**Background**

Schools and robot clubs enter line-following races, and their pupils build the cars. A supplier to schools wants a two-motor line-following robot car kit for the fast entry class. The car waits at a gate, starts by itself when the gate lifts, and follows a line round the track. The maker is a small robot-kit workshop.

**Goals**

- Follow a 20 mm line, dark on light or light on dark, through curves down to 300 mm radius.
- Reach 1.5 m/s within 0.5 m of the start.
- With the wheels off the floor, run at 5 m/s or more at the tread until the pack is empty, as reserve for steering.
- See the gate from touching the car's nose to 500 mm ahead.
- Run for 20 minutes on a charge.
- Cross joints between track boards up to 1 mm high.

**Constraints**

- At most 190 mm long, 200 mm wide and 70 mm high; at most 360 g with battery.
- Supply of 11.1 V, to suit the clubs' chargers. The battery is changed without tools.
- It takes the Nano-type controller used in lessons: two rows of 15 pins at 2.54 mm, rows 15.24 mm apart.
- The wheel drives swap with the TT type that schools keep as spares: case 18.8 mm thick and 22.5 mm wide; two M3 holes 17.5 mm apart, 20 mm from the output axis; shaft ends 5.4 mm across, 3.7 mm over flats, 36.8 mm from end to end.
- A hand leaning on the car with 20 N breaks nothing. A wheel held still for a minute does no lasting harm.
- Pupils assemble it with hand tools and without soldering.
- 2,000 kits a year, at a works cost of 45 euros or less.
- The workshop can't pay for moulds for parts over 100 mm across, and has no labour for fitting parts individually.

The designer's answer:

**What the track asks of the wheels**

I start with the push. Reaching 1.5 m/s in 0.5 m takes 1.5² / (2 × 0.5) = 2.25 m/s². For a car of 320 g that is 0.72 N. Spinning up the wheels and rotors adds about 0.17 N, and I allow another 0.25 N for rolling and rubbing, so about 1.1 N in all, or 17 mN m at each of two 61 mm wheels. Steady running needs about 4 mN m a wheel.

How should it steer? A servo-steered front axle would make the 300 mm curve with about 23° of lock on a 125 mm wheelbase, but it adds a servo, pivots, a linkage and their moulds, all of which work against the cost aim. Four driven wheels fail on mass: one tyre is about 30 cm³ of silicone, 35 g, so two more tyres alone take the car from 320 to 390 g. I choose two driven wheels at the rear, steered by their difference in speed, and two ball casters in front.

The casters sit 125 mm ahead of the axle and 95 mm apart, at the tips of a front wing. The line sensors hang between them, so the floor itself sets their height. Eight sensors at 9.5 mm pitch span 66.5 mm, and a 20 mm line within that span covers at least two. They look at the floor 129 mm ahead of the axle. In a 300 mm curve the line has moved aside there by 300 - √(300² - 129²) = 29 mm, and the outer sensor is at 33 mm.

**Six to one inside a TT case**

The motor is a bought size 130, wound for the pack: 12,000 rpm free on 11.1 V, 1.2 mN m lasting and 6 mN m stalled. For 5 m/s at the tread I could gear down 7.7:1 on a nominal pack, but at 9.7 V, where the electronics cut off, that gives little over 4 m/s. I take 5.9:1. With the gears' drag that is about 2,000 rpm or 6.4 m/s at 11.1 V, and still about 5.6 m/s at cut-off.

The TT case puts the motor at right angles to the output, so one stage has to turn the corner, and I use a crown gear. A single crown stage of 5.9:1 with a 10-tooth pinion needs 59 teeth, 29.5 mm across at module 0.5, and the case is 22.5 mm wide. Two stages fit: 10 to 24, then 13 to 32. At 85% efficiency the wheel gets 6 mN m lasting and 30 mN m stalled. At 1.5 m/s about 23 mN m is left against the 17 I need.

A full pack stalls the wheel at 38 mN m, and the output teeth then carry 38 / 8 = 4.8 N over a 4 mm face, about 14 MPa at the root. The pinion's teeth are loaded hardest: 7.5 / 2.5 = 3 N on 1.05 mm of face, about 40 MPa at the root against acetal's 60. The pinion and output gear are acetal and the crown gear between them is PA6, so like never runs on like. The two ABS half shells, parted on the middle plane, carry the gears and seat the motor. Turned over, the same gearmotor serves the other side, so one set of moulds makes all 4,000 a year. That is the cost aim at work.

The motor's pinion is held by its press alone. Its bore is gauged at 1.90 to 1.965 mm for the 2 mm shaft, which is closer than I would ask of the other mouldings. A soft strap over two lugs holds the motor, which draws out with its pinion on.

**A deck 9 mm off the floor**

The chassis measures 169.5 x 152 mm, too big for a mould we can pay for. A circuit board could be the chassis too, but then one crash costs a school all its electronics. I cut the deck from 3 mm cast acrylic by laser. Every window has rounded corners, because acrylic cracks from sharp ones.

The gearmotors hang on steel brackets bolted under the deck. The wheel size follows from this stack: the gearbox's underside is at 30.5 - 11.25 = 19.25 mm, and the bracket screws' tips reach 17.5 mm. A 50 mm wheel would bring the gearbox down to 13.75 mm, into the screws.

Now the hand, 20 N. Right over one wheel it makes 21 N with the car's own weight:

- Output shaft, at the flats between case and hub: 21 × 16.4 / 10.1 = 34 MPa. Acetal yields at about 60.
- Bracket, 1.5 mm steel, through its lower bolt hole: 21 × 16 / 6.2 = 54 MPa, against 140 or more.
- Deck, with the hand on the middle of the nose: 10 × 33 / 19 = 17 MPa. Cast acrylic breaks at about 70.

In 3 mm acrylic the brackets would push their screw heads into the wheels. In 1.5 mm steel, button heads leave 1.05 mm.

A 10 mm caster ball meets a 1 mm joint at a slope of 3 in 4. Even with a quarter of the weight on the casters, that takes about 0.6 N for both, well within the 2 N that the wheels can push for a moment. A 5 mm ball would need about 1 N. The lowest fixed edge, the caster cup's lip, is 3.4 mm up.

The tyres are silicone, stretched 4.3% over ABS rims. At 2,280 rpm, the most a full pack gives, I estimate that the bore would grow 2.4%, so they stay tight.

**Gate, battery and wires**

The gate sensor is a bought M18 infrared type that sees from 30 to 800 mm. Mounted at the nose it would be blind to a gate that touches the car. I set its lens 42 mm behind the wing's front edge, in a bent acrylic holder. A narrow post can pass between the wing tips to the middle of the nose, and is then still 33 mm from the lens. With the lens 8 mm further forward it would come within 25 mm and be missed.

The sensor's rear end reaches well back from the holder, and a hand on the tip of its cable boot strains the holder most, through the screw holes: 20 × 37 / 16.8 = 44 MPa. That sets the holder's width of 32 mm; 25 mm would give 61 MPa, too near the 70 at which acrylic breaks. But at the edges of the holes a bent plate sees about 1.7 times the mean, here 75 MPa. The holder must therefore become 3 mm thick, with M3x10 screws, which brings the edges down to about 35 MPa.

A three-cell 300 mAh pack lies on the deck under the carrier board. Between them are 20 mm standoffs: 13 mm of battery, 1.2 of strap and 4 of foam over the solder tails leave 1.8 mm to slide it out to the rear. Its power socket is tied to the deck, so unplugging never pulls on the terminal.

The line sensors' ten-way ribbon dives through a slot in the deck, passes beneath the gate sensor's holder, and comes up through a second slot to the carrier. Both its ends plug on. Motor, battery and gate sensor wires go to screw terminals, and the controller plugs into sockets.

**Building it and mending it**

Gearmotors and boards leave the workshop ready-made. Casters snap in from below; brackets and gearmotors follow, each motor strap hooked on once its gearmotor is bolted, then the line bar, gate sensor, carrier and wiring. Wheels go on after the gearmotors, because they cover the bolts; pulling a wheel off gives access again. The battery goes in last.

**Against the brief**

- Size: met, 169.5 x 178 mm and about 63 mm high with the tyres stretched on, against 190 x 200 x 70.
- Mass: met, 320 g against 360.
- Line and curves: met by geometry. Both line colours rest on a switch and the pupil's software; to be tested.
- 1.5 m/s in 0.5 m: met on paper; the drag is my estimate, to be tested.
- 5 m/s free: met, about 5.6 m/s at cut-off.
- Gate: met for a light-coloured gate. One more than 62 mm wide meets the wing tips first, 42 mm from the lens; a narrow post at the middle of the nose stays 33 mm from it, and the sensor sees from 30. At 500 mm ahead the gate is 542 mm from the lens, within its 800. How far off it sees a dark gate has to be tested before release, because a car that doesn't see the gate takes it for lifted and drives into it.
- 20 minutes: met, 0.3 Ah / 0.6 A = 30 minutes nominal.
- 1 mm joints: met on paper, 0.6 N against 2 N.
- 11.1 V supply, controller and TT sizes: met, with three cells, 15-pin sockets 15.24 mm apart, a case of 18.8 x 22.5 mm, holes 17.5 mm apart and 20 mm from the axis, and a shaft 5.4 x 3.7 x 36.8 mm.
- Battery change without tools: met, by a hook-and-loop strap and a plug.
- 20 N hand: met on paper for shafts, brackets and deck struts. The gate sensor's holder misses it as drawn, with 75 MPa at its screw holes, and must go to 3 mm. The deck's 2 mm strip ahead of the line plugs is to be tested: a finger on it alone gives 33 MPa if its ends hold it stiffly, and up to 65 if they don't.
- Held wheel: a thermistor in each motor should cut a stall in about 3 s; to be tested.
- Assembly by pupils: hand tools and no soldering, met.
- Moulds and fitting: met, the largest moulded part is the 61 mm tyre, and no part is fitted to its mate.
- Works cost: not costed. Parts, moulds and labour have to be priced against the 45 euros before release. The laser-cut deck, one gearmotor for both sides and brushed motors serve it.

Some weak spots stay open until the supplier says whether schools can live with them. The deck's struts are only 4 to 6 mm wide, and the strip at its nose 2 mm; they may snap in a hard crash. The output shafts run directly in the ABS shells with a little grease and no seals, and the caster balls run dry, so dust will wear both. There are no encoders, so the car knows its speed only from the duty it commands.

design.py (build123d, millimetres) builds the pieces and their assembly, and ends with product, the parts list, where each made piece names the folder of its shop programs. Its other words: bodies: what moves as one, the first standing still; joins: how the copies of a body hold; joints: a tree, each at 0 in the pose drawn; flexible: thin and springy; couples: gears, screws, belts and cables; rolls: how it runs on the floor; cables: drawn only; order: each copy with the way it comes from, and how far; show: about six seconds of the product at work; slack: loose by nature, but captive; along: threaded on before the wire is fixed; in_place: wound, tied or threaded where it sits; yearly: how many are made in a year; spec: the ratings, loads, sizes and flows of such a product; drives: what moves each axis; tolerances: datums, sizes and fits that matter, by piece. Part 1 of 2:

FILE: design.py
"""Line-following robot car: two geared wheels, two ball casters, a line bar, a gate sensor and a controller on an acrylic plate."""
import math

from build123d import *

# x runs forward from the axle, y to the left, z up from the floor.

SIDES = (1, -1)  # left, right
UP = (Align.CENTER, Align.CENTER, Align.MIN)
DOWN = (Align.CENTER, Align.CENTER, Align.MAX)
DRAFT, PIN_DRAFT = 1, 0.6
M3_CLEAR, M2_CLEAR = 3.4, 2.4
PIN_PITCH, PIN_W, PIN_HOLE, HEADER_H = 2.54, 0.64, 1.0, 2.5  # 0.1 inch headers

# Wheels
WHEEL_D, WHEEL_W, TRACK = 61, 25, 153
AXLE_Z = WHEEL_D / 2
TYRE_EDGE = 1
TYRE_STRETCH = 1  # 4.3% on the bore; in 50 Shore A silicone the bore grows 2.4% at 2280 rpm, the most that a full pack gives
RIM_LIP_R, RIM_LIP_W, RIM_BORE_R, RIM_LEDGE_R = 25.7, 2, 22, 20.3
RIM_WELL_R = 24  # the tyre's seat between the lips
RIM_GROOVE_R = 24.3
SPOKES, SPOKE_ROOT, SPOKE_TAPER, SPOKE_FILLET, SPOKE_WALL = 5, 9.7, 14.5, 3, 1.4
SPOKE_BACK, SPOKE_TOP, SPOKE_TIP_TOP, LEDGE_H = 5.5, 12.2, 9.7, 1.5
DISH_R, DISH_FLOOR_R, DISH_FLOOR = 8.5, 4.6, 9.5
DIMPLE_D, DIMPLE_R = 1.2, 14.5
HUB_R, HUB_END, HUB_CORE_D = 3.9, -15.5, 3.3
HUB_GRIP, HUB_RIB, HUB_RIB_R = 0.06, 0.12, 0.5  # press on the output shaft, with a crush rib on each flat

# Chassis plate: the left half, from tail to nose
PLATE_T, PLATE_TOP, PLATE_CORNER = 3, 12, 0.5
PLATE_Z = PLATE_TOP - PLATE_T
DECK_Y, FIN_X = 57, 31
TAIL = [(-33.5, 0), (-33.5, 6), (-21.5, 16), (-31, 21.5), (-31, 61), (-8, DECK_Y)]  # between the corners
FLANK = [(FIN_X, DECK_Y), (FIN_X, 76.5), (56.5, 57.5), (56.5, 45.5), (102, 31.7)]
WING_ROOT, WING_ROOT_R = (117, 43.3), 3
WING = [(105, 58), (128, 58), (136, 48.5), (136, 31)]
NOSE_CORNER, NOSE_CORNER_R, NOSE_X = (130.2, 34.5), 1.8, 127
REAR_WINDOW = [(45, 11.8), (55.5, 15), (48, 37.7), (43.8, 39.3), (30.3, 28.4)]
MIDDLE_WINDOW, MIDDLE_WINDOW_BOW = [(82.8, 17.8), (97.3, 28.7), (56, 40.5), (56, 33.5), (60.8, 17)], (72.5, 19)
FRONT_WINDOW = [(90, 17), (111, 14.3), (114, 36)]
GILLS, GILL_L, GILL_W, GILL_SWEEP = [(28.5, 11.8), (20, 22.7)], 8.7, 6.5, 5.5
RIBBON_SLOTS, RIBBON_SLOT = (63.7, 85.5), (6, 19)
PLUG_WINDOW = [(121.2, -25), (125, -19.5), (125, 19.5), (121.2, 25)]

# Gearmotor, type TT: x toward the motor, z along the output shaft, outboard
GEAR_Y = 50.4
BOX_T, BOX_W, BOX_REAR, BOX_FRONT, BOX_CORNER, BOX_EDGE = 18.8, 22.5, -11, 25.8, 2.5, 0.6
BOX_WALL, ROOT_FILLET, PARTITION_X = 1.3, 0.4, 24
NECK_R, NECK_FLAT, NECK_END = 11.1, 8.7, 36.7
LUG_X, LUG_L, LUG_W, LUG_H = 31.5, 2, 4.6, 3
TAB_X, TAB_W, TAB_T, TAB_HOLE = -14, 5.4, 3, 2.6
BOLT_X, BOLT_Y, BOLT_HOLE = 20, 8.75, 3.2
SHELL_SCREW, SHELL_SCREW_SEAT = (22.6, 5.3), 3
SHELL_PILOT, SHELL_CLEAR, SHELL_BORE, CORED_DEPTH = 1.35, 2, 3.6, 7
PEG_FRONT, PEG_REAR, PEG_D, PEG_L, PEG_HOLE = (23.5, 8.9), (-8.4, 8.6), 1.4, 2, 1.6
SHAFT_D, SHAFT_FLAT, SHAFT_L, JOURNAL_Z = 5.4, 3.7, 36.8, 9.7
SHAFT_CORE_D, SHOULDER_D, SHOULDER_Z = 1.8, 7, 6.9
RUN, END_PLAY = 0.2, 0.2  # moulded running fits, greased
THRUST_GAP = 0.05  # the mesh pushes the crown gear onto the boss behind it
MODULE, PRESSURE, BACKLASH = 0.5, 20, 0.06  # backlash on each gear
PINION_TEETH, CROWN_TEETH, SPUR_TEETH, OUTPUT_TEETH = 10, 24, 13, 32
PINION_SHIFT, SPUR_SHIFT = 0.2, 0.3
IDLER_X = MODULE * (SPUR_TEETH + OUTPUT_TEETH) / 2
OUTPUT_FACE, OUTPUT_WEB, OUTPUT_RIM_R = (-1.3, 2.7), 1.6, 5.8
CROWN_RADII, CROWN_TIP, CROWN_ROOT, CROWN_BACK, SPUR_TOP = (5.8, 6.15, 6.5, 6.85), -2.1, -3.25, -4.5, 3.5
CROWN_GATE_R = 3.6  # the gate's stub turns 0.8 outside the thrust boss
PINION_L, PINION_GRIP, PINION_WAY_D = 3.8, 0.06, 6.8  # the motor draws out with its pinion on
PINION_BAND = (-0.04, 0.025)  # the bore's limits, pin-gauged: the press alone carries the motor's torque
GEAR_PIN_D, GEAR_PIN_L, PIN_GRIP = 2, 16, 0.02  # ISO 2338
MOTOR_X, MOTOR_R, MOTOR_FLAT, CAN_L, CAP_L = 25.5, 10.05, 7.55, 20, 5  # size 130
MOTOR_BOSS_D, MOTOR_BOSS_H, CAP_BOSS_D, CAP_BOSS_H, MOTOR_SHAFT_D, MOTOR_SHAFT_END = 6.1, 1.6, 9.8, 2, 2, 53.2
MOTOR_SHAFT_OUT = 9.5  # size 130, from the can's face
PINION_X, CAN_END, CAP_END = MOTOR_X - MOTOR_SHAFT_OUT, MOTOR_X + CAN_L, MOTOR_X + CAN_L + CAP_L
CAN_WALL, MAGNET_BORE_R, ROTOR_R, STACK_X, STACK_L, COMMUTATOR_R = 0.5, 6.9, 6.5, 30.5, 9, 1.8
BUSH_D, BUSH_L = 4, 1.6
CAP_WALL, THERMISTOR = 1.6, (3.5, 6, 0.8)
CRIMP_W, CRIMP_L, CRIMP_DEPTH = 3, 1.5, 1.8
TAG_X, TAG_Y, TAG_OUT = 47, 5.7, 2.4
STRAP_T, STRAP_W, STRAP_PAD_W, STRAP_TIP, STRAP_RING_R, STRAP_BEND = 0.8, 8.8, 12, 28, 7.5, 2.5
STRAP_WINDOW = (4, 5.6)
STRAP_PULL = 0.5  # shorter than it sits, so that it draws the motor onto its seat

# Motor brackets
BRACKET_T, BRACKET_BEND, BRACKET_REAR, BRACKET_FRONT = 1.5, 2.5, 9.5, 30.7
BRACKET_Y = GEAR_Y + BOX_T / 2
BRACKET_HEAD = [(BRACKET_FRONT, -9.5), (26, -6.5), (26, 6.5), (31.5, 8), (31.5, 10), (27, 10), (22.5, 12.5), (18, 12.5), (15.5, 10.8), (BRACKET_REAR, 10.8)]  # heights from the axle
FOOT_END = 42
FOOT_SCREW_X, FOOT_SCREW_Y = (13.5, 27.2), 46.7

# Casters
CASTER_X, CASTER_Y, CUP_D, CUP_WALL, CUP_TOP = 124.7, 47.7, 12, 0.9, 16.3
BALL_D, BALL_PLAY, SOCKET_WALL, CUP_LIP, CUP_FLANGE_D, CUP_FLANGE_T = 10, 0.1, 0.8, 3.4, 14, 1.2
CUP_PLAY = 0.2  # across and along its hole: laser-cut acrylic crazes round a press fit
BARBS, BARB, BARB_W, BARB_H = 2, 0.2, 2.5, 3  # they go in with about 35 N and spring out over the plate

# Obstacle sensor, M18 x 1, and its holder
HOLDER_T, HOLDER_BEND, HOLDER_W, HOLDER_REAR, HOLDER_X, HOLDER_HOLE = 2, 2, 32, 69, 80, 18.3  # wide enough for a hand on the sensor's rear end
HOLDER_SCREW = (75, 7.2)
SENSOR_Z, SENSOR_D, SENSOR_REAR, SENSOR_THREAD, SENSOR_FRONT, SENSOR_LENS = 35, 18, 49.5, 54, 91, 3  # the lens is 33 behind the nose, and sees from 30
SENSOR_BORE, SENSOR_BOOT = 14.6, 38
SENSOR_PLAIN_D = 16.7  # lens, rear end and thread roots: the M18 x 1 nuts (ISO 965, 6H) pass over them
RING_NUT_H, RING_NUT_D, RING_NUT_AF, RING_NUT_FLANGE = 7.5, 24, 21, 3.5

# Line sensor board; its parts face the floor
BAR_X, BAR_L, BAR_W, BAR_T = 126, 75, 13, 1
BAR_SPACER = 2.5  # the optics stand 3.8 above the floor
BAR_TOP = PLATE_Z - BAR_SPACER
BAR_SCREW = (122.1, 34)
BAR_HEADER, BAR_PINS, BAR_SPARE_PIN = (123.1, -3.3), 11, 2
LINE_SENSORS, LINE_PITCH, LINE_X = 8, 9.5, 128.7

# Carrier board and what stands on it
STANDOFF_L, STANDOFF_AF, STANDOFF_X, STANDOFF_Y = 20, 5.5, (-7, 11), 25
CARRIER_X, CARRIER_L, CARRIER_W, CARRIER_T, CARRIER_CORNER, CARRIER_HOLE = 1, 40, 60, 1.6, 9, 3.2
CARRIER_Z = PLATE_TOP + STANDOFF_L
CARRIER_TOP = CARRIER_Z + CARRIER_T
TERMINAL_PITCH, TERMINAL_D, TERMINAL_H, TERMINAL_MOUTH, TERMINAL_PIN, TERMINAL_HOLE = 3.5, 7, 9, 2.8, 0.9, 1.2
POWER_TERMINALS = [(-13.6, 20.8, 180), (-13.6, -20.8, 180), (-13, 3.5, 180)]  # left motor, right motor, battery: x, y, the way the mouths face
SIGNAL_TERMINALS = [(14.7, 10, 0), (2, 23.9, 90), (2, -23.9, -90)]  # obstacle sensor, two spare inputs
RIBBON_HEADER, WIRES = (16, -8.5), 10
NANO_X, NANO_L, NANO_W, NANO_T, NANO_PINS, NANO_ROWS, NANO_HOLES = 2, 43.2, 17.8, 1.6, 15, 15.24, 40.64
SOCKET_H, PIN_TAIL = 8.5, 3
NANO_Z = CARRIER_TOP + SOCKET_H + HEADER_H
USB_Y, CHIP_Y, RESET_Y, ISP_Y, LAMP_Y = -18.7, -4.7, 6, 19.05, 11.5
LAMPS, LAMP_PITCH, LAMP_RESISTOR_Y, RESONATOR_AT = 4, 2.3, 9, (-3.4, 0)
PLUG_W, PLUG_H = 2.45, 12
CONTACT_W = PIN_W - 0.04  # sprung contacts grip the pins

# Battery: it lies on the plate between the standoffs, and slides out to the rear once its strap is opened under the plate
BATTERY_X, BATTERY, BATTERY_EDGE = -9, (26, 40, 13), 1.5  # three 402535 cells and their protection board
PULL_TAB_Y, PULL_TAB = 11.5, (10, 9, 0.5)
BATTERY_STRAP_W, BATTERY_STRAP_T, BATTERY_STRAP_SLOT = 10, 1.2, (3, 12)
GUARD_X, GUARD, GUARD_CORNER = -3, (30, 42, 4), 2  # foam over the carrier's solder tails, which sink 1.8 into it
XT30, XT30_NOSE, XT30_WALL, XT30_GRIP, XT30_PITCH = (10.2, 10, 5.2), 5, 0.7, 0.03, 5  # each half of the pair
XT30_AT = (TAIL[3][0] + XT30[0] / 2, 40)  # where the halves meet, at the plate's rear edge
TIE_W, TIE_T, TIE_HEAD, TIE_SLOT = 2.5, 1, (5, 4.7, 3.6), (3, 4)
BALANCE_AT, BALANCE_PLUG, BALANCE_POLES, BALANCE_PITCH = (-11.5, 39), (12.3, 7.7, 4.1), 4, 2.5  # JST XH


def row(count, pitch=PIN_PITCH):
    """Even places about 0."""
    return [(k - (count - 1) / 2) * pitch for k in range(count)]


def polar(r, angle):
    return (r * math.cos(angle), r * math.sin(angle))


def mirrored(points):
    return [(x, -y) for x, y in reversed(points)]


def nearest(corners, point):
    return corners.sort_by_distance((*point, 0))[0]


FOOT_SCREWS = [(x, s * FOOT_SCREW_Y) for s in SIDES for x in FOOT_SCREW_X]
STANDOFFS = [(x, s * STANDOFF_Y) for s in SIDES for x in STANDOFF_X]
HOLDER_SCREWS = [(HOLDER_SCREW[0], s * HOLDER_SCREW[1]) for s in SIDES]
BAR_SCREWS = [(BAR_SCREW[0], s * BAR_SCREW[1]) for s in SIDES]
CASTERS = [(CASTER_X, s * CASTER_Y) for s in SIDES]
BATTERY_STRAP_SLOTS = [(BATTERY_X + x, 0) for x in row(2, BATTERY[0] + BATTERY_STRAP_SLOT[0])]
TIE_AT = (XT30_AT[0], XT30_AT[1] - XT30[1] / 2)
BOLTS = [(BOLT_X, s * BOLT_Y) for s in SIDES]
SHELL_SCREWS = [(SHELL_SCREW[0], s * SHELL_SCREW[1]) for s in SIDES]
NANO_PADS = [(NANO_X + x, y) for x in row(2, NANO_ROWS) for y in row(NANO_PINS)]
RIBBON_PADS = [(RIBBON_HEADER[0], RIBBON_HEADER[1] + y) for y in row(WIRES)]
BAR_PADS = [(BAR_HEADER[0], BAR_HEADER[1] + y) for y in row(BAR_PINS)]
BAR_PLUGS = [p for k, p in enumerate(BAR_PADS) if k != BAR_SPARE_PIN]


def terminal_pads(place, poles):
    x, y, way = place
    return [(x + dx, y + dy) for dx, dy in (polar(p, math.radians(way + 90)) for p in row(poles, TERMINAL_PITCH))]


def on_bar(x, y):
    """A place in the robot, in the coordinates of the line sensor board, which hangs face down."""
    return (x - BAR_X, -y)


# ---------------------------------------------------------------- chassis

def plate_outline():
    half = [*TAIL[1:], *FLANK, WING_ROOT, *WING, NOSE_CORNER]
    with BuildSketch() as outline:
        with BuildLine():
            Polyline(*mirrored(half), *half)
            ThreePointArc(NOSE_CORNER, (NOSE_X, 0), *mirrored([NOSE_CORNER]))
        make_face()
        for points, radius in (([WING_ROOT], WING_ROOT_R), ([NOSE_CORNER], NOSE_CORNER_R), ([*TAIL[1:], *FLANK, *WING], PLATE_CORNER)):
            fillet([nearest(outline.vertices(), p) for p in points + mirrored(points)], radius)
    return outline.sketch


def plate_windows():
    with BuildSketch() as windows:
        with BuildLine():
            Polyline(*MIDDLE_WINDOW)
            ThreePointArc(MIDDLE_WINDOW[-1], MIDDLE_WINDOW_BOW, MIDDLE_WINDOW[0])
        make_face()
        Polygon(*REAR_WINDOW, align=None)
        Polygon(*FRONT_WINDOW, align=None)
        with Locations(*GILLS):
            Polygon((0, 0), (GILL_L, 0), (GILL_L - GILL_SWEEP, GILL_W), (-GILL_SWEEP, GILL_W), align=None)
        mirror(about=Plane.XZ)
        with Locations(*[(x, 0) for x in RIBBON_SLOTS]):
            Rectangle(*RIBBON_SLOT)
        with Locations(*BATTERY_STRAP_SLOTS):
            Rectangle(*BATTERY_STRAP_SLOT)
        with Locations((TIE_AT[0] + (XT30[0] + TIE_SLOT[0]) / 2, TIE_AT[1])):
            Rectangle(*TIE_SLOT)
        Polygon(*PLUG_WINDOW, align=None)
        fillet(windows.vertices(), PLATE_CORNER)  # acrylic cracks from sharp corners
    return windows.sketch


def make_chassis_plate():
    with BuildPart() as plate:
        extrude(plate_outline(), PLATE_T, dir=(0, 0, 1))
        extrude(plate_windows(), PLATE_T, dir=(0, 0, 1), mode=Mode.SUBTRACT)
        for places, d in ((FOOT_SCREWS + STANDOFFS + HOLDER_SCREWS, M3_CLEAR), (BAR_SCREWS, M2_CLEAR), (CASTERS, CUP_D + CUP_PLAY)):
            with Locations(*places):
                Hole(d / 2)
    return plate.part


def angle_section(leg, height, t, bend):
    """A bent strip: the foot's underside on v = 0 toward -u, the upright's inner face on u = 0."""
    with BuildSketch() as section:
        Polygon((-leg, 0), (t, 0), (t, height), (0, height), (0, t), (-leg, t), align=None)
        fillet(nearest(section.vertices(), (0, t)), bend)
        fillet(nearest(section.vertices(), (t, 0)), bend + t)
    return section.sketch


BRACKET_AXLE = AXLE_Z - PLATE_Z + BRACKET_T  # above the foot's underside
BRACKET_OUTLINE = [(BRACKET_REAR, 0), (BRACKET_FRONT, 0), *[(x, BRACKET_AXLE + z) for x, z in BRACKET_HEAD]]


def make_left_bracket():
    leg = BRACKET_Y - FOOT_END
    with BuildPart() as bracket:
        extrude(Plane.YZ * angle_section(leg, 2 * BRACKET_AXLE, BRACKET_T, BRACKET_BEND), 2 * BRACKET_FRONT, dir=(1, 0, 0))
        with BuildSketch(Plane.XZ) as side:
            Polygon(*BRACKET_OUTLINE, align=None)
            fillet([nearest(side.vertices(), p) for p in BRACKET_OUTLINE[2:]], PLATE_CORNER)
            with Locations(*[(x, BRACKET_AXLE + z) for x, z in BOLTS]):
                Circle(M3_CLEAR / 2, mode=Mode.SUBTRACT)
        extrude(amount=leg, both=True, mode=Mode.INTERSECT)
        with Locations(*[(x, FOOT_SCREW_Y - BRACKET_Y) for x in FOOT_SCREW_X]):
            Hole(M3_CLEAR / 2)
    return bracket.part


def make_right_bracket():
    with BuildPart() as bracket:
        add(mirror(make_left_bracket(), Plane.XZ, mode=Mode.PRIVATE))
    return bracket.part


HOLDER_AXIS = SENSOR_Z - PLATE_TOP


def make_sensor_holder():
    leg = HOLDER_X - HOLDER_REAR
    with BuildPart() as holder:
        extrude(Plane.XZ * angle_section(leg, HOLDER_AXIS + HOLDER_W, HOLDER_T, HOLDER_BEND), HOLDER_W, both=True)
        with BuildSketch(Plane.YZ):
            Rectangle(HOLDER_W, HOLDER_AXIS, align=(Align.CENTER, Align.MIN))
            with Locations((0, HOLDER_AXIS)):
                Circle(HOLDER_W / 2)
                Circle(HOLDER_HOLE / 2, mode=Mode.SUBTRACT)
        extrude(amount=leg, both=True, mode=Mode.INTERSECT)
        with Locations(*[(x - HOLDER_X, y) for x, y in HOLDER_SCREWS]):
            Hole(M3_CLEAR / 2)
    return holder.part


SOCKET_R = BALL_D / 2 + BALL_PLAY
CUP_SEAT, BARB_Z = PLATE_Z - BALL_D / 2, PLATE_TOP + CUP_PLAY - BALL_D / 2  # above the ball's centre


def barb_windows():
    """The openings in the cup's flange, up to the underside of each barb."""
    foot = CUP_SEAT - CUP_FLANGE_T
    with BuildPart() as windows:
        with BuildSketch(Plane.XY.offset(foot)):
            with PolarLocations(CUP_FLANGE_D / 2 - 0.2, BARBS, start_angle=180 / BARBS):
                Rectangle(3, BARB_W + 1)
        extrude(amount=BARB_Z - foot, taper=4)
    return windows.part


def make_caster_cup():
    """About the ball's centre. The wall stands free from the flange up, so that it gives as the barbs pass the plate."""
    r, dome, foot, top = CUP_D / 2, SOCKET_R + SOCKET_WALL, CUP_SEAT - CUP_FLANGE_T, CUP_TOP - BALL_D / 2
    lean, tip = math.tan(math.radians(PIN_DRAFT)), (CUP_D + CUP_PLAY) / 2 + BARB
    with BuildPart() as barb:
        with BuildSketch(Plane.XZ):
            Polygon((r - 0.4, BARB_Z), (tip, BARB_Z), (tip - 0.01, BARB_Z + 0.3), (r - 0.15, BARB_Z + BARB_H), (r - 0.4, BARB_Z + BARB_H), align=None)
        revolve(axis=Axis.Z)
        with BuildSketch(Plane.XY.offset(BARB_Z)):
            Rectangle(CUP_D, BARB_W, align=(Align.MIN, Align.CENTER))
        extrude(amount=BARB_H, taper=DRAFT, mode=Mode.INTERSECT)
    with BuildPart() as lands:  # under the barbs the wall is drafted the other way
        with Locations((0, 0, foot)):
            Cone(r, r + lean * (BARB_Z - foot), BARB_Z - foot, align=UP)
        add(barb_windows(), mode=Mode.INTERSECT)
        Cylinder(r - CUP_WALL / 2, CUP_TOP, mode=Mode.SUBTRACT)
    with BuildPart() as cup:
        with Locations((0, 0, foot)):
            Cylinder(CUP_FLANGE_D / 2, CUP_FLANGE_T, align=UP)
        Cylinder(r - CUP_WALL / 2, CUP_TOP, mode=Mode.SUBTRACT)
        add(barb_windows(), mode=Mode.SUBTRACT)
        with BuildSketch(Plane.XZ):
            Circle(dome)
            Polygon((0, 0), (dome, 0), (r, foot), (r - lean * (top - foot), top), (r - CUP_WALL + lean * (top - CUP_SEAT), top), (r - CUP_WALL, CUP_SEAT), (0, CUP_SEAT), align=None)
            Circle(SOCKET_R, mode=Mode.SUBTRACT)
            with Locations((0, CUP_LIP - BALL_D / 2)):
                Rectangle(CUP_D, CUP_TOP, align=Align.MIN, mode=Mode.INTERSECT)
        revolve(axis=Axis.Z)
        add(lands.part)
        with PolarLocations(0, BARBS, start_angle=180 / BARBS):
            add(barb.part)
    return cup.part


def make_caster_ball():
    with BuildPart() as ball:
        Sphere(BALL_D / 2)
    return ball.part


# ---------------------------------------------------------------- gearbox

def half_tooth(teeth, shift, r):
    """Half the angle that an involute tooth takes at radius r; radial below the base circle."""
    alpha, pitch_r = math.radians(PRESSURE), MODULE * teeth / 2
    at_r = math.acos(min(pitch_r * math.cos(alpha) / r, 1))
    thickness = MODULE * (math.pi / 2 + 2 * shift * math.tan(alpha)) - BACKLASH
    return thickness / (2 * pitch_r) + math.tan(alpha) - alpha - math.tan(at_r) + at_r


def gear_outline(teeth, shift, first=0, addendum=1):
    """An involute spur gear; the first tooth points to the angle first."""
    pitch_r = MODULE * teeth / 2
    root, tip = pitch_r - MODULE * (1.25 - shift), pitch_r + MODULE * (addendum + shift)
    base = max(pitch_r * math.cos(math.radians(PRESSURE)), root)
    flank = lambda k, way, r: polar(r, math.radians(first) + 2 * math.pi * k / teeth + way * half_tooth(teeth, shift, r))
    with BuildSketch() as gear:
        with BuildLine():
            for k in range(teeth):
                for way in SIDES:
                    ThreePointArc(*[flank(k, way, r) for r in (base, (base + tip) / 2, tip)])
                    if base > root:
                        Line(flank(k, way, root), flank(k, way, base))
                Line(flank(k, -1, tip), flank(k, 1, tip))
                Line(flank(k, 1, root), flank(k + 1, -1, root))
        make_face()
    return gear.sketch


def crown_section(r):
    """A crown tooth at radius r: the rack that rolls on the pinion there."""
    roll = r * PINION_TEETH / CROWN_TEETH
    slope = math.tan(math.acos(MODULE * PINION_TEETH / 2 * math.cos(math.radians(PRESSURE)) / roll))
    half = lambda z: roll * (math.pi / PINION_TEETH - half_tooth(PINION_TEETH, PINION_SHIFT, roll)) - BACKLASH / 2 - (z + roll) * slope
    foot = CROWN_ROOT - 0.1
    with BuildSketch(Plane.YZ.offset(r)) as section:
        Polygon((-half(CROWN_ROOT), foot), (half(CROWN_ROOT), foot), (half(CROWN_ROOT), CROWN_ROOT), (half(CROWN_TIP), CROWN_TIP), (-half(CROWN_TIP), CROWN_TIP), (-half(CROWN_ROOT), CROWN_ROOT), align=None)
    return section.sketch


def double_d(d, flats):
    with BuildSketch() as section:
        Circle(d / 2)
        Rectangle(flats, 2 * d, mode=Mode.INTERSECT)
    return section.sketch


def make_pinion():
    with BuildPart() as pinion:
        extrude(gear_outline(PINION_TEETH, PINION_SHIFT, addendum=0.95), PINION_L)
        Hole((MOTOR_SHAFT_D - PINION_GRIP) / 2)
        chamfer(pinion.edges().filter_by(GeomType.CIRCLE).sort_by(SortBy.LENGTH)[-2:], 0.2)
    return pinion.part


def make_crown_gear():
    with BuildPart() as tooth:
        loft([crown_section(r) for r in CROWN_RADII], ruled=True)
    with BuildPart() as gear:
        with Locations((0, 0, CROWN_BACK)):
            Cylinder(CROWN_RADII[-1] + 0.25, CROWN_ROOT - CROWN_BACK, align=UP)
        with PolarLocations(0, CROWN_TEETH, start_angle=180 / CROWN_TEETH):
            add(tooth.part)
        extrude(Plane.XY.offset(CROWN_ROOT) * gear_outline(SPUR_TEETH, SPUR_SHIFT, first=180), SPUR_TOP - CROWN_ROOT)
        Hole((GEAR_PIN_D + RUN) / 2)
    return gear.part


def make_output_gear():
    low, high = OUTPUT_FACE
    recess, end = (high - low - OUTPUT_WEB) / 2, SHAFT_L / 2
    with BuildPart() as shaft_end:
        extrude(Plane.XY.offset(JOURNAL_Z) * double_d(SHAFT_D, SHAFT_FLAT), end - JOURNAL_Z, taper=PIN_DRAFT)  # TT wheel shaft
        chamfer(shaft_end.edges().group_by(Axis.Z)[-1], 0.3)
    with BuildPart() as gear:
        extrude(Plane.XY.offset(low) * gear_outline(OUTPUT_TEETH, -SPUR_SHIFT, first=180 / OUTPUT_TEETH, addendum=1.1), high - low)
        with Locations((0, 0, low), (0, 0, high)):
            Cylinder(OUTPUT_RIM_R, 2 * recess, mode=Mode.SUBTRACT)
        with BuildSketch(Plane.XZ):
            half = [(SHOULDER_D / 2 - 0.1, SHOULDER_Z), (SHAFT_D / 2, SHOULDER_Z), (SHAFT_D / 2, JOURNAL_Z), (0, JOURNAL_Z)]
            Polygon(*mirrored(half), (SHOULDER_D / 2, (low + high) / 2), *half, align=None)
        revolve(axis=Axis.Z)
        with Locations(Rot(0, 0, 0), Rot(180, 0, 0)):
            add(shaft_end.part)
        with BuildSketch(Plane.XZ):
            Polygon((0, -end), (SHAFT_CORE_D / 2, -end), (SHAFT_CORE_D / 2 - 0.2, 0), (SHAFT_CORE_D / 2, end), (0, end), align=None)
        revolve(axis=Axis.Z, mode=Mode.SUBTRACT)
    return gear.part


def can_section(r, flat):
    """The flat-sided section of a size 130 motor; u is the gearmotor's y, v its z."""
    with BuildSketch() as section:
        Circle(r)
        Rectangle(3 * r, 2 * flat, mode=Mode.INTERSECT)
    return section.sketch


def leaning(x, way):
    """A cross plane at x that leans by the draft, toward +x (way 1) or -x as it rises."""
    lean = math.radians(DRAFT)
    return Plane((x, 0, 0), x_dir=(0, 1, 0), z_dir=(math.cos(lean), 0, -way * math.sin(lean)))


def shell_room(pin_boss):
    """The hollow of a half shell, open at the parting z = 0. pin_boss: the height at which the gear pin's boss ends."""
    floor = BOX_T / 2 - BOX_WALL
    rear, side = BOX_REAR + BOX_WALL, BOX_W / 2 - BOX_WALL
    bolt_wall, screw_wall = BOLT_HOLE / 2 + 1, SHELL_BORE / 2 + 0.8
    half = [(PARTITION_X, SHELL_SCREW[1] - screw_wall), (SHELL_SCREW[0] - screw_wall, SHELL_SCREW[1] - screw_wall), (SHELL_SCREW[0] - screw_wall, BOLT_Y - bolt_wall), (BOLT_X - bolt_wall, BOLT_Y - bolt_wall), (BOLT_X - bolt_wall, side), (PEG_REAR[0] + 1.8, side), (PEG_REAR[0] + 1.8, PEG_REAR[1] - 1.8), (rear, PEG_REAR[1] - 1.8)]
    with BuildPart() as room:
        with BuildSketch() as plan:
            Polygon(*half, *mirrored(half), align=None)
            bosses = [half[1], half[3], half[6]]
            fillet([nearest(plan.vertices(), p) for p in bosses + mirrored(bosses)], 1.6)
        extrude(amount=floor, taper=DRAFT)
        fillet(room.faces().sort_by(Axis.Z)[-1].edges(), ROOT_FILLET)
        with Locations((0, 0, SHOULDER_Z + END_PLAY)):
            Cylinder(SHAFT_D / 2 + 1.5, floor, align=UP, mode=Mode.SUBTRACT)  # bearing of the output shaft
        with Locations((IDLER_X, 0, pin_boss)):
            Cone(2.1, 2.3, floor, align=UP, mode=Mode.SUBTRACT)
        extrude(leaning(MOTOR_X - 0.15, 1) * can_section(MOTOR_R + 0.1, MOTOR_FLAT + 0.05), NECK_END - MOTOR_X + 1, dir=(1, 0, 0))  # cradle for a size 130 motor
        with Locations((PARTITION_X + 1, 0, 0)):
            Cylinder(MOTOR_BOSS_D / 2 + 0.05, 2.6, rotation=(0, 90, 0))
        with BuildSketch(leaning(PARTITION_X, -1)):
            Circle(PINION_WAY_D / 2)
        extrude(amount=PARTITION_X - PINION_X - PINION_L + 1, dir=(-1, 0, 0))  # between the screws' bosses
        split(bisect_by=Plane.XY)
    return room.part


def core_pin(d, length, grows):
    """A cored hole that is d across at z = 0 and grows (1) or narrows (-1) by its draft as it rises."""
    with BuildPart() as pin:
        Cone(d / 2, d / 2 + grows * length * math.tan(math.radians(PIN_DRAFT)), length, align=UP)
    return pin.part


def shell(pin_boss):
    """What both half shells share."""
    bolt_hole = core_pin(BOLT_HOLE, BOX_T / 2, 1)
    with BuildPart() as half:
        with BuildSketch():
            with Locations(((BOX_REAR + BOX_FRONT) / 2, 0)):
                RectangleRounded(BOX_FRONT - BOX_REAR, BOX_W, BOX_CORNER)
        extrude(amount=BOX_T / 2, taper=DRAFT)
        fillet(half.faces().sort_by(Axis.Z)[-1].edges(), BOX_EDGE)
        extrude(leaning(NECK_END, -1) * can_section(NECK_R, NECK_FLAT), NECK_END - PARTITION_X + 1.5, dir=(-1, 0, 0))
        split(bisect_by=Plane.XY)
        with BuildSketch(Plane.XY.offset(NECK_FLAT - 0.2)):
            with Locations((LUG_X, 0)):
                RectangleRounded(LUG_L, LUG_W, 0.5)
        extrude(amount=LUG_H + 0.2, taper=DRAFT / 2)
        with BuildSketch():
            with Locations(((TAB_X + BOX_REAR - TAB_W / 2 + 1) / 2, 0)):
                RectangleRounded(BOX_REAR + 1 - TAB_X + TAB_W / 2, TAB_W, 0.8)
        extrude(amount=TAB_T / 2)
        add(shell_room(pin_boss), mode=Mode.SUBTRACT)
        for places, d in (([(0, 0)], SHAFT_D + RUN), ([(TAB_X, 0)], TAB_HOLE)):
            with Locations(*places):
                Hole(d / 2)
        with Locations(*BOLTS):
            add(bolt_hole, mode=Mode.SUBTRACT)
    return half.part


INNER_PIN_BOSS, OUTER_PIN_BOSS = THRUST_GAP - CROWN_BACK, SPUR_TOP + END_PLAY


def make_inner_shell():
    pilot, through, blind = core_pin(SHELL_PILOT + 0.05, CORED_DEPTH, -1), core_pin(PEG_HOLE, BOX_T / 2, 1), core_pin(PEG_HOLE, CORED_DEPTH, -1)
    with BuildPart() as half:
        add(shell(INNER_PIN_BOSS))
        with Locations((IDLER_X, 0)):
            Cylinder((GEAR_PIN_D - PIN_GRIP) / 2, GEAR_PIN_L / 2, align=UP, mode=Mode.SUBTRACT)
        for hole, places in ((pilot, SHELL_SCREWS), (through, [PEG_FRONT, *mirrored([PEG_FRONT])]), (blind, [PEG_REAR, *mirrored([PEG_REAR])])):
            with Locations(*places):
                add(hole, mode=Mode.SUBTRACT)
    return half.part


def make_outer_shell():
    pin_seat, head_room, coring = core_pin(GEAR_PIN_D + 0.25, GEAR_PIN_L / 2 + END_PLAY, -1), core_pin(SHELL_BORE, BOX_T / 2, 1), core_pin(PEG_HOLE, BOX_T / 2, 1)
    with BuildPart() as half:
        add(shell(OUTER_PIN_BOSS))
        with Locations((IDLER_X, 0)):
            add(pin_seat, mode=Mode.SUBTRACT)
        with Locations(*[(x, y, SHELL_SCREW_SEAT) for x, y in SHELL_SCREWS]):
            Hole(SHELL_CLEAR / 2)
            add(head_room, mode=Mode.SUBTRACT)
        with Locations(*[(PEG_REAR[0], s * PEG_REAR[1], BOX_WALL) for s in SIDES]):
            add(coring, mode=Mode.SUBTRACT)
        with Locations(PEG_FRONT, *mirrored([PEG_REAR])):
            Cylinder(PEG_D / 2, PEG_L, align=DOWN)
        chamfer(half.edges().group_by(Axis.Z)[0], 0.3)
    return half.part


def strap_inside(grow=0):
    """The room between the strap's legs, in the gearmotor's x and z."""
    half = [(CAP_END + grow, MOTOR_FLAT + grow), (CAN_END, MOTOR_FLAT + grow), (NECK_END + 1, NECK_FLAT + grow), (STRAP_TIP, NECK_FLAT + grow)]
    with BuildSketch(Plane.XZ) as room:
        Polygon(*half, *mirrored(half), align=None)
        fillet(room.vertices().group_by(Axis.X)[-1], STRAP_BEND + grow)
    return room.sketch


def make_motor_strap():
    with BuildPart() as strap:
        extrude(strap_inside(STRAP_T), STRAP_W / 2, both=True)
        with BuildSketch(Plane.XY):
            with Locations(((STRAP_TIP + NECK_END) / 2, 0)):
                RectangleRounded(NECK_END - STRAP_TIP, STRAP_PAD_W, 1)
        extrude(amount=NECK_FLAT + STRAP_T, both=True)
        with BuildSketch(Plane.YZ.offset(CAP_END - STRAP_BEND)):
            Circle(STRAP_RING_R)
        extrude(amount=STRAP_BEND + STRAP_T)
        extrude(strap_inside(STRAP_T), STRAP_PAD_W, both=True, mode=Mode.INTERSECT)
        extrude(strap_inside(), STRAP_PAD_W, both=True, mode=Mode.SUBTRACT)
        with Locations((LUG_X + (STRAP_WINDOW[0] - LUG_L) / 2 + STRAP_PULL, 0)):
            Box(*STRAP_WINDOW, 2 * BOX_T, mode=Mode.SUBTRACT)
        with Locations((CAP_END, 0, 0)):
            Cylinder(CAP_BOSS_D / 2 + 0.1, 2 * STRAP_BEND, rotation=(0, 90, 0), mode=Mode.SUBTRACT)
    return strap.part


# ---------------------------------------------------------------- the bought motor, in the gearmotor's coordinates

def along_x(x):
    return Plane.YZ.offset(x)


def make_motor_can():
    with BuildPart() as can:
        extrude(along_x(MOTOR_X) * can_section(MOTOR_R, MOTOR_FLAT), CAN_L)
        fillet(can.faces().sort_by(Axis.X)[0].edges(), 0.6)
        extrude(along_x(MOTOR_X + CAN_WALL) * can_section(MOTOR_R - CAN_WALL, MOTOR_FLAT - CAN_WALL), CAN_L, mode=Mode.SUBTRACT)
        with Locations(along_x(MOTOR_X - MOTOR_BOSS_H)):
            Cylinder(MOTOR_BOSS_D / 2, MOTOR_BOSS_H, align=UP)
            Cylinder(BUSH_D / 2, CAN_L, align=UP, mode=Mode.SUBTRACT)
        with Locations((CAN_END, 0, 0)):
            Box(2 * CRIMP_L, 3 * MOTOR_R, CRIMP_W, mode=Mode.SUBTRACT)
        with BuildSketch():
            root, low = CAN_END - CRIMP_L, MOTOR_R - CRIMP_DEPTH
            Polygon((root - 0.5, MOTOR_R - 0.1), (root - 0.5, MOTOR_R - CAN_WALL), (root, MOTOR_R - CAN_WALL), (CAN_END - 0.3, low), (CAN_END, low + 0.4), (root + 0.2, MOTOR_R - 0.1), align=None)
            mirror(about=Plane.XZ)
        extrude(amount=CRIMP_W / 2 - 0.4, both=True)  # tabs bent into the cap
    return can.part


def make_motor_magnet():
    with BuildPart() as magnet:
        with BuildSketch(along_x(STACK_X - 1.5)):
            Circle(MOTOR_R - CAN_WALL)
            Circle(MAGNET_BORE_R, mode=Mode.SUBTRACT)
            Rectangle(MOTOR_R, 12, align=(Align.MIN, Align.CENTER), mode=Mode.INTERSECT)
        extrude(amount=STACK_L + 3)
    return magnet.part


def make_motor_brush():
    """A leaf on the commutator; its other end is the solder tag."""
    with BuildPart() as brush:
        with BuildSketch(along_x(TAG_X - 0.8)):
            with BuildLine():
                Polyline((COMMUTATOR_R, 1.5), (COMMUTATOR_R, -1.5), (TAG_Y - 0.15, -4.5), (TAG_Y - 0.15, -MOTOR_FLAT - TAG_OUT), (TAG_Y + 0.15, -MOTOR_FLAT - TAG_OUT), (TAG_Y + 0.15, -4.35), (COMMUTATOR_R + 0.3, -1.35), (COMMUTATOR_R + 0.3, 1.5), close=True)
            make_face()
        extrude(amount=1.6, dir=(1, 0, 0))
        with Locations((TAG_X, TAG_Y, -MOTOR_FLAT - TAG_OUT + 0.6)):
            Sphere(1.1)  # solder
    return brush.part


def make_motor_second_brush():
    with BuildPart() as brush:
        add(mirror(make_motor_brush(), Plane.XZ, mode=Mode.PRIVATE))
    return brush.part


def make_motor_cap():
    with BuildPart() as cap:
        extrude(along_x(CAN_END) * can_section(MOTOR_R, MOTOR_FLAT), CAP_L)
        fillet(cap.faces().sort_by(Axis.X)[-1].edges(), STRAP_BEND)
        extrude(along_x(CAN_END - 2) * can_section(MOTOR_R - CAN_WALL, MOTOR_FLAT - CAN_WALL), 2)
        with Locations(along_x(CAP_END)):
            Cylinder(CAP_BOSS_D / 2, CAP_BOSS_H, align=UP)
        with Locations((CAP_END + CAP_BOSS_H, 0, -CAP_BOSS_D / 2), (CAP_END + CAP_BOSS_H, 0, CAP_BOSS_D / 2 + 1.4)):
            Box(CAP_BOSS_H, CAP_BOSS_D, 4.4, mode=Mode.SUBTRACT)
        with Locations(*[(CAP_END, s * MOTOR_R, 0) for s in SIDES]):
            Box(2 * (CAP_L + CRIMP_L), 2 * CRIMP_DEPTH, CRIMP_W, mode=Mode.SUBTRACT)  # grooves for the can's tabs
        extrude(along_x(CAN_END - 2) * can_section(7.4, MOTOR_FLAT - CAP_WALL), CAP_L + 0.3, mode=Mode.SUBTRACT)
        with Locations(along_x(CAN_END)):
            Cylinder(BUSH_D / 2, CAP_L + BUSH_L - 0.5, align=UP, mode=Mode.SUBTRACT)
            Cylinder(MOTOR_SHAFT_D / 2 + 0.3, 2 * CAP_L, align=UP, mode=Mode.SUBTRACT)
        with Locations(*[(TAG_X, s * TAG_Y, -MOTOR_FLAT) for s in SIDES]):
            Box(1.6, 0.3, MOTOR_FLAT, mode=Mode.SUBTRACT)
    return cap.part


def make_motor_thermistor():
    """Inside the cap, in series with one brush."""
    with BuildPart() as chip:
        with Locations((TAG_X - 0.5, 0, MOTOR_FLAT - CAP_WALL)):
            Box(*THERMISTOR, align=DOWN)
    return chip.part


def make_motor_bush():
    with BuildPart() as bush:
        with BuildSketch(Plane.YZ):
            Circle(BUSH_D / 2)
            Circle(MOTOR_SHAFT_D / 2 + 0.02, mode=Mode.SUBTRACT)
        extrude(amount=BUSH_L)
    return bush.part


def rotor_lamination():
    with BuildSketch() as sheet:
        Circle(ROTOR_R)
        Circle(ROTOR_R - 1, mode=Mode.SUBTRACT)
        with PolarLocations(ROTOR_R, 3, start_angle=60):
            Rectangle(4, 1.8, mode=Mode.SUBTRACT)
        with PolarLocations(3, 3):
            Rectangle(6, 2)
        Circle(2)
    return sheet.sketch


def make_motor_rotor():
    with BuildPart() as rotor:
        with Locations(along_x(PINION_X)):
            Cylinder(MOTOR_SHAFT_D / 2, MOTOR_SHAFT_END - PINION_X, align=UP)
        chamfer(rotor.edges().filter_by(GeomType.CIRCLE), 0.2)
        extrude(along_x(STACK_X) * rotor_lamination(), STACK_L)
        for start, end in ((MOTOR_X - MOTOR_BOSS_H + BUSH_L + 0.1, STACK_X), (CAP_END - 1.6, CAP_END - 0.6)):
            with Locations(along_x(start)):
                Cylinder(1.5, end - start, align=UP)  # thrust sleeves
    return rotor.part


def make_motor_winding():
    with BuildPart() as winding:
        with Locations(along_x(STACK_X + STACK_L / 2)):
            with PolarLocations(3.6, 3):
                Box(2.6, 5.2, STACK_L + 4)
        fillet(winding.edges().filter_by(lambda e: abs(e.length - 2.6) < 0.01), 1.8)
        with Locations(along_x(STACK_X + STACK_L)):
            with Locations((0, 0, 1)):
                Cylinder(3, 2, align=UP)  # risers
            Cylinder(COMMUTATOR_R - 0.02, CAP_END - 1.6 - STACK_X - STACK_L, align=UP)
        add(make_motor_rotor(), mode=Mode.SUBTRACT)
    return winding.part


# ---------------------------------------------------------------- wheels: z along the axle, outboard

def star(inset=0):
    """The five spokes, their edges drawn in by inset."""
    step, taper = math.pi / SPOKES, math.radians(SPOKE_TAPER)
    root = SPOKE_ROOT - inset / math.sin(step + taper)
    x, y = polar(root, step)
    end = RIM_LEDGE_R - 0.4 if inset else RIM_BORE_R + 0.8
    tip = complex(end, y - (end - x) * math.tan(taper))
    turns = [complex(*polar(1, 2 * step * k)) for k in range(SPOKES)]
    with BuildSketch() as spokes:
        Polygon(*[(p.real, p.imag) for turn in turns for p in (tip.conjugate() * turn, tip * turn, complex(x, y) * turn)], align=None)
        fillet(spokes.vertices().sort_by_distance((0, 0, 0))[:SPOKES], SPOKE_FILLET + inset)
    return spokes.sketch


def spoke_height(r):
    """The spokes' faces curve down from the dish to the barrel."""
    return SPOKE_TOP - (SPOKE_TOP - SPOKE_TIP_TOP) * ((r - DISH_R) / (RIM_BORE_R - DISH_R)) ** 2


def spoke_rooms():
    """The hollows in the spokes' backs."""
    with BuildPart() as rooms:
        extrude(Plane.XY.offset(SPOKE_BACK) * star(SPOKE_WALL), WHEEL_W / 2 - SPOKE_BACK, taper=DRAFT)
        with BuildSketch(Plane.XZ):
            floor, knee = DISH_FLOOR - SPOKE_WALL, DISH_R + 0.6
            with BuildLine():
                ceiling = ThreePointArc(*[(r, spoke_height(r) - SPOKE_WALL) for r in (RIM_BORE_R, DIMPLE_R, knee)])
                Polyline(ceiling @ 1, (DISH_FLOOR_R + 0.5, floor), (HUB_R + 0.3, floor), (HUB_R + 0.25, SPOKE_BACK), (RIM_BORE_R, SPOKE_BACK), ceiling @ 0)
            make_face()
        revolve(axis=Axis.Z, mode=Mode.INTERSECT)
    return rooms.part


def make_rim():
    face, well = WHEEL_W / 2, WHEEL_W / 2 - RIM_LIP_W
    lean = math.tan(math.radians(DRAFT))
    ledge = SPOKE_BACK + LEDGE_H
    with BuildPart() as rim:
        extrude(Plane.XY.offset(SPOKE_BACK) * star(), face - SPOKE_BACK, taper=DRAFT)
        with BuildSketch(Plane.XZ):
            with BuildLine():
                crown = ThreePointArc(*[(r, spoke_height(r)) for r in (RIM_WELL_R, DIMPLE_R, DISH_R)])
                Polyline(crown @ 1, (DISH_FLOOR_R, DISH_FLOOR), (0, DISH_FLOOR), (0, SPOKE_BACK), (RIM_WELL_R, SPOKE_BACK), crown @ 0)
            make_face()
        revolve(axis=Axis.Z, mode=Mode.INTERSECT)
        with BuildSketch(Plane.XZ) as barrel:
            Polygon((RIM_BORE_R + lean * (face + SPOKE_BACK), -face), (RIM_LIP_R, -face), (RIM_LIP_R, -well), (RIM_WELL_R, -well), (RIM_WELL_R, well), (RIM_LIP_R, well), (RIM_LIP_R, face), (RIM_BORE_R + lean * (face - ledge), face), (RIM_BORE_R, ledge), (RIM_LEDGE_R + 0.1, ledge), (RIM_LEDGE_R, SPOKE_BACK), (RIM_BORE_R, SPOKE_BACK), align=None)
            fillet(barrel.vertices().group_by(Axis.Y)[0] + barrel.vertices().group_by(Axis.Y)[-1], 0.6)
            with Locations((RIM_GROOVE_R, face + 0.1)):
                Circle(0.35, mode=Mode.SUBTRACT)
            Polygon((0, HUB_END), (HUB_R, HUB_END), (HUB_R + 0.25, SPOKE_BACK), (0, SPOKE_BACK), align=None)
        revolve(axis=Axis.Z)
        add(spoke_rooms(), mode=Mode.SUBTRACT)
        with Locations((0, 0, spoke_height(DIMPLE_R) - 0.4)):
            with PolarLocations(DIMPLE_R, SPOKES):
                Cylinder(DIMPLE_D / 2, 1, align=UP, mode=Mode.SUBTRACT)
        stop = GEAR_Y + SHAFT_L / 2 - TRACK / 2
        with BuildSketch(Plane.XY.offset(HUB_END)):
            add(double_d(SHAFT_D - HUB_GRIP, SHAFT_FLAT - HUB_GRIP))  # TT wheel shaft
            with PolarLocations((SHAFT_FLAT - HUB_GRIP) / 2 - HUB_RIB + HUB_RIB_R, 2):
                Circle(HUB_RIB_R, mode=Mode.SUBTRACT)
        extrude(amount=stop - HUB_END, taper=PIN_DRAFT, mode=Mode.SUBTRACT)
        extrude(Plane.XY.offset(HUB_END) * double_d(SHAFT_D + 0.7, SHAFT_FLAT + 0.7), 0.7, taper=45, mode=Mode.SUBTRACT)  # lead-in
        with Locations((0, 0, stop)):
            Cone(HUB_CORE_D / 2, HUB_CORE_D / 2 - 0.15, DISH_FLOOR - SPOKE_WALL - stop, align=UP, mode=Mode.SUBTRACT)
    return rim.part


def make_tyre():
    with BuildPart() as tyre:  # as moulded; on the rim its tread stands about 0.8 higher
        Cylinder(WHEEL_D / 2, WHEEL_W)
        fillet(tyre.edges().filter_by(GeomType.CIRCLE), TYRE_EDGE)
        Hole(RIM_WELL_R - TYRE_STRETCH)
        with Locations(*[(0, 0, s * WHEEL_W / 2) for s in SIDES]):
            Cylinder(RIM_LIP_R - TYRE_STRETCH, 2 * RIM_LIP_W, mode=Mode.SUBTRACT)
        chamfer([face.inner_wires()[0].edge() for face in tyre.faces().sort_by(Axis.Z).filter_by(Plane.XY)[::3]], 0.5)
    return tyre.part


# ---------------------------------------------------------------- boards

def make_carrier_board():
    with BuildPart() as board:
        with BuildSketch():
            with Locations((CARRIER_X, 0)):
                RectangleRounded(CARRIER_L, CARRIER_W, CARRIER_CORNER)
            terminals = [p for places, poles in ((POWER_TERMINALS, 2), (SIGNAL_TERMINALS, 3)) for place in places for p in terminal_pads(place, poles)]
            for places, d in ((STANDOFFS, CARRIER_HOLE), (NANO_PADS + RIBBON_PADS, PIN_HOLE), (terminals, TERMINAL_HOLE)):
                with Locations(*places):
                    Circle(d / 2, mode=Mode.SUBTRACT)
        extrude(amount=CARRIER_T)
    return board.part


def make_line_sensor_board():
    with BuildPart() as board:
        with BuildSketch():
            Rectangle(BAR_W, BAR_L)
            for places, d in ((BAR_SCREWS, 2.2), (BAR_PADS, PIN_HOLE)):
                with Locations(*[on_bar(*p) for p in places]):
                    Circle(d / 2, mode=Mode.SUBTRACT)
        extrude(amount=BAR_T)
    return board.part


# ---------------------------------------------------------------- bought electric parts

def make_terminal(poles):
    """Screw terminal of 3.5 pitch; the mouths face +x."""
    half, width = TERMINAL_D / 2, poles * TERMINAL_PITCH
    with BuildPart() as block:
        with BuildSketch(Plane.XZ):
            Polygon((-half, 0), (half, 0), (half, 5), (half - 0.5, 5.3), (half - 1.3, TERMINAL_H), (1.2 - half, TERMINAL_H), (-half, 5.8), align=None)
        extrude(amount=width / 2, both=True)
        with Locations(*[(0, s * width / 2, TERMINAL_H) for s in SIDES]):
            Box(0.7, 0.5, 4, align=DOWN, mode=Mode.SUBTRACT)  # dovetail grooves, by which blocks are joined in a row
        with Locations(*[(0, y, 0) for y in row(poles, TERMINAL_PITCH)]):
            with Locations((half - 1.5, 0, TERMINAL_MOUTH)):
                Box(5, 2.6, 3.4, mode=Mode.SUBTRACT)
            with Locations((0, 0, TERMINAL_H)):
                Cylinder(1.4, 3, mode=Mode.SUBTRACT)
                Box(0.5, 2.4, 4, mode=Mode.SUBTRACT)  # the screw's slot
            Cylinder(TERMINAL_PIN / 2, PIN_TAIL + 0.4, align=DOWN)
    return block.part


def make_header(pins):
    with BuildPart() as header:
        with Locations(*[(0, y, 0) for y in row(pins)]):
            Box(PIN_PITCH - 0.1, PIN_PITCH, HEADER_H, align=UP)
            with Locations((0, 0, -PIN_TAIL + 0.6)):
                Box(PIN_W, PIN_W, PIN_TAIL + HEADER_H + 5.4, align=UP)
    return header.part


def make_socket_strip():
    with BuildPart() as strip:
        Box(PIN_PITCH, NANO_PINS * PIN_PITCH + 0.4, SOCKET_H, align=UP)
        with Locations(*[(0, y, 0) for y in row(NANO_PINS)]):
            Box(PIN_W, 0.4, PIN_TAIL, align=DOWN)
            with Locations((0, 0, SOCKET_H)):
                Box(CONTACT_W, CONTACT_W, 6.5, align=DOWN, mode=Mode.SUBTRACT)
    return strip.part


def make_jumper_plug():
    with BuildPart() as plug:
        Box(PLUG_W, PLUG_W, PLUG_H, align=UP)
        Box(CONTACT_W, CONTACT_W, 7, align=UP, mode=Mode.SUBTRACT)
        with Locations((0, 0, PLUG_H)):
            Box(1.7, 1.7, 3, align=DOWN, mode=Mode.SUBTRACT)
        with Locations((PLUG_W / 2, 0, 5)):
            Box(0.6, 1.4, 3, mode=Mode.SUBTRACT)  # window of the contact's latch
    return plug.part


ISP_PINS = [(x, ISP_Y + y) for x in row(3) for y in row(2)]


def make_controller_board():
    """Nano-type module; its parts share this origin, under the middle of the board."""
    with BuildPart() as board:
        with BuildSketch():
            Rectangle(NANO_W, NANO_L)
            with GridLocations(NANO_ROWS, NANO_HOLES, 2, 2):
                Circle(0.9, mode=Mode.SUBTRACT)
            with GridLocations(NANO_ROWS, PIN_PITCH, 2, NANO_PINS):
                Rectangle(PIN_W, PIN_W, mode=Mode.SUBTRACT)
        extrude(amount=NANO_T)
    return board.part


def make_controller_strip():
    with BuildPart() as strip:
        with BuildSketch():
            Rectangle(PIN_PITCH, NANO_PINS * PIN_PITCH)
            with GridLocations(0, PIN_PITCH, 1, NANO_PINS):
                Rectangle(PIN_W, PIN_W, mode=Mode.SUBTRACT)
        extrude(amount=-HEADER_H)
    return strip.part

def make_controller_pin():
    with BuildPart() as pin:
        with Locations((0, 0, NANO_T)):
            Cone(0.9, 0.35, 1.1, align=UP)  # solder
            Box(PIN_W, PIN_W, NANO_T + HEADER_H + 6, align=DOWN)
    return pin.part


def make_controller_usb():
    with BuildPart() as usb:
        with BuildSketch(Plane.XZ):
            half = [(3.3, 0), (3.3, 1.2), (3.85, 1.9), (3.85, 3.9)]  # Mini-B
            Polygon(*half, *[(-x, z) for x, z in reversed(half)], align=None)
        extrude(amount=4.6, both=True)
        with BuildSketch(Plane.XZ.offset(4.6)):
            half = [(2.9, 0.4), (2.9, 1.35), (3.45, 2.05), (3.45, 3.5)]
            Polygon(*half, *[(-x, z) for x, z in reversed(half)], align=None)
            with Locations((0, 2.3)):
                Rectangle(5, 1, mode=Mode.SUBTRACT)
        extrude(amount=-6.5, mode=Mode.SUBTRACT)
        with Locations((1.6, -1.5, 3.9), (-1.6, -1.5, 3.9)):
            Box(0.7, 4, 1, mode=Mode.SUBTRACT)
        with Locations((0, -1.3, 0), (0, 3.4, 0)):
            Box(10, 1.6, 0.4, align=UP)  # solder feet
        with Locations(*[(x, 5.2, 0) for x in row(5, 0.8)]):
            Box(0.4, 1.8, 0.4, align=UP)
    return usb.part


def make_controller_chip():
    with BuildPart() as chip:
        Box(7, 7, 1.2, align=UP)  # TQFP-32
        chamfer(chip.edges().group_by(Axis.Z)[-1], 0.2)
    return chip.part


def make_controller_leads():
    with BuildPart() as leads:
        Box(7.2, 7.2, 0.3, align=UP)
        for turn in (0, 90):
            with Locations(Rot(0, 0, turn)):
                with Locations(*[(x, 0, 0) for x in row(8, 0.8)]):
                    Box(0.4, 9.4, 0.5, align=UP)
        Box(7, 7, 2, mode=Mode.SUBTRACT)
    return leads.part


def make_controller_button():
    with BuildPart() as button:
        Box(6, 3.6, 1.7, align=UP)
        Box(3, 1.4, 2.5, align=UP)
    return button.part


def make_controller_lamp():
    with BuildPart() as lamp:
        Box(1.2, 2, 0.7, align=UP)
    return lamp.part


def make_controller_resistor():
    with BuildPart() as resistor:
        Box(0.8, 1.6, 0.45, align=UP)
    return resistor.part


def make_controller_resonator():
    with BuildPart() as resonator:
        Box(3.2, 1.3, 0.9, align=UP)
        chamfer(resonator.edges().group_by(Axis.Z)[-1], 0.2)
    return resonator.part


def make_controller_header():
    with BuildPart() as header:
        Box(3 * PIN_PITCH, 2 * PIN_PITCH, HEADER_H, align=UP)
        chamfer(header.edges().filter_by(Axis.Z), 0.4)
    return header.part


def make_controller_post():
    with BuildPart() as post:
        Box(PIN_W, PIN_W, 6, align=UP)
    return post.part


def make_sensor_barrel():
    """The obstacle sensor's parts lie along x, as in the robot."""
    r, clamped = SENSOR_D / 2, (HOLDER_X - RING_NUT_H - 0.5, HOLDER_X + HOLDER_T + RING_NUT_H)
    crests = [p for x in range(SENSOR_THREAD, SENSOR_FRONT) for p in ([(x, r)] if clamped[0] <= x < clamped[1] else [(x, r), (x + 0.5, SENSOR_PLAIN_D / 2)])]
    with BuildPart() as barrel:
        with BuildSketch():
            Polygon((SENSOR_FRONT, r), (SENSOR_FRONT, SENSOR_BORE / 2), (SENSOR_REAR, SENSOR_BORE / 2), (SENSOR_REAR, SENSOR_PLAIN_D / 2), (SENSOR_THREAD - 0.5, SENSOR_PLAIN_D / 2), *crests, align=None)
        revolve(axis=Axis.X)
    return barrel.part


def make_sensor_lens():
    with BuildPart() as eye:
        with BuildSketch(Plane.XZ):
            with BuildLine():
                dome = RadiusArc((0, 1.6), (3.3, 0), 4.2)
                Polyline(dome @ 1, (0, 0), dome @ 0)
            make_face()
        revolve(axis=Axis.Z)
    with BuildPart() as lens:
        with Locations(along_x(SENSOR_FRONT)):
            Cylinder(SENSOR_PLAIN_D / 2, SENSOR_LENS, align=UP)
            fillet(lens.edges().group_by(Axis.X)[-1], 0.5)
            Cylinder(SENSOR_BORE / 2, 2, align=DOWN)
            with Locations((0, 0, 1)):
                Cylinder(SENSOR_BORE / 2, SENSOR_LENS, align=UP, mode=Mode.SUBTRACT)
            with Locations((3.4, 0, 1), (-3.4, 0, 1)):
                add(eye.part)  # emitter and receiver
    return lens.part


def make_sensor_cap():
    with BuildPart() as cap:
        with BuildSketch():
            Polygon((SENSOR_BOOT, 1.7), (SENSOR_REAR + 2, 1.7), (SENSOR_REAR + 2, SENSOR_BORE / 2), (SENSOR_REAR, SENSOR_BORE / 2), (SENSOR_REAR, SENSOR_PLAIN_D / 2), (SENSOR_REAR - 1, SENSOR_PLAIN_D / 2), (SENSOR_REAR - 1.5, SENSOR_PLAIN_D / 2 - 0.5), (SENSOR_REAR - 1.5, 3.8), (SENSOR_BOOT + 3, 3), (SENSOR_BOOT + 3, 2.5), (SENSOR_BOOT, 2.5), align=None)
        revolve(axis=Axis.X)
        with Locations(along_x(SENSOR_REAR - 1.5)):
            with Locations((0, 5.8)):
                Cylinder(1.3, 2, mode=Mode.SUBTRACT)  # range trimmer
    return cap.part


def make_sensor_board():
    with BuildPart() as board:  # emitter, receiver and trimmer
        with Locations((SENSOR_REAR + 2, 0, 0)):
            Box(SENSOR_FRONT - SENSOR_REAR - 4, SENSOR_BORE - 0.1, 1, align=(Align.MIN, Align.CENTER, Align.CENTER))
        with Locations(along_x(SENSOR_FRONT - 2)):
            with Locations((3.4, 0), (-3.4, 0)):
                Cylinder(2.5, 8, align=DOWN)
        with Locations((SENSOR_REAR + 6, 0, 0)):
            Box(6, 5, 6, align=UP)
    return board.part


def make_sensor_nut():
    with BuildPart() as nut:
        with BuildSketch():
            RegularPolygon(RING_NUT_AF / 2, 6, major_radius=False, rotation=30)
        extrude(amount=RING_NUT_H)
        with BuildSketch(Plane.XZ):
            Polygon((0, 0), (RING_NUT_D / 2 - 0.3, 0), (RING_NUT_D / 2 - 0.3, RING_NUT_H - 1), (RING_NUT_AF / 2 - 0.2, RING_NUT_H), (0, RING_NUT_H), align=None)
        revolve(axis=Axis.Z, mode=Mode.INTERSECT)
        with BuildSketch():
            Polygon(*[polar(RING_NUT_D / 2 - 0.4 * (k % 2), math.pi * k / 54) for k in range(108)], align=None)  # knurl
        extrude(amount=RING_NUT_FLANGE)
        Hole(SENSOR_D / 2)
    return nut.part


def make_battery():
    with BuildPart() as pack:
        Box(*BATTERY, align=UP)
        fillet(pack.edges(), BATTERY_EDGE)
        with Locations((-(BATTERY[0] + PULL_TAB[0]) / 2, PULL_TAB_Y, BATTERY[2] / 2)):
            Box(*PULL_TAB)  # a tab of its sleeve, to draw it out by
    return pack.part
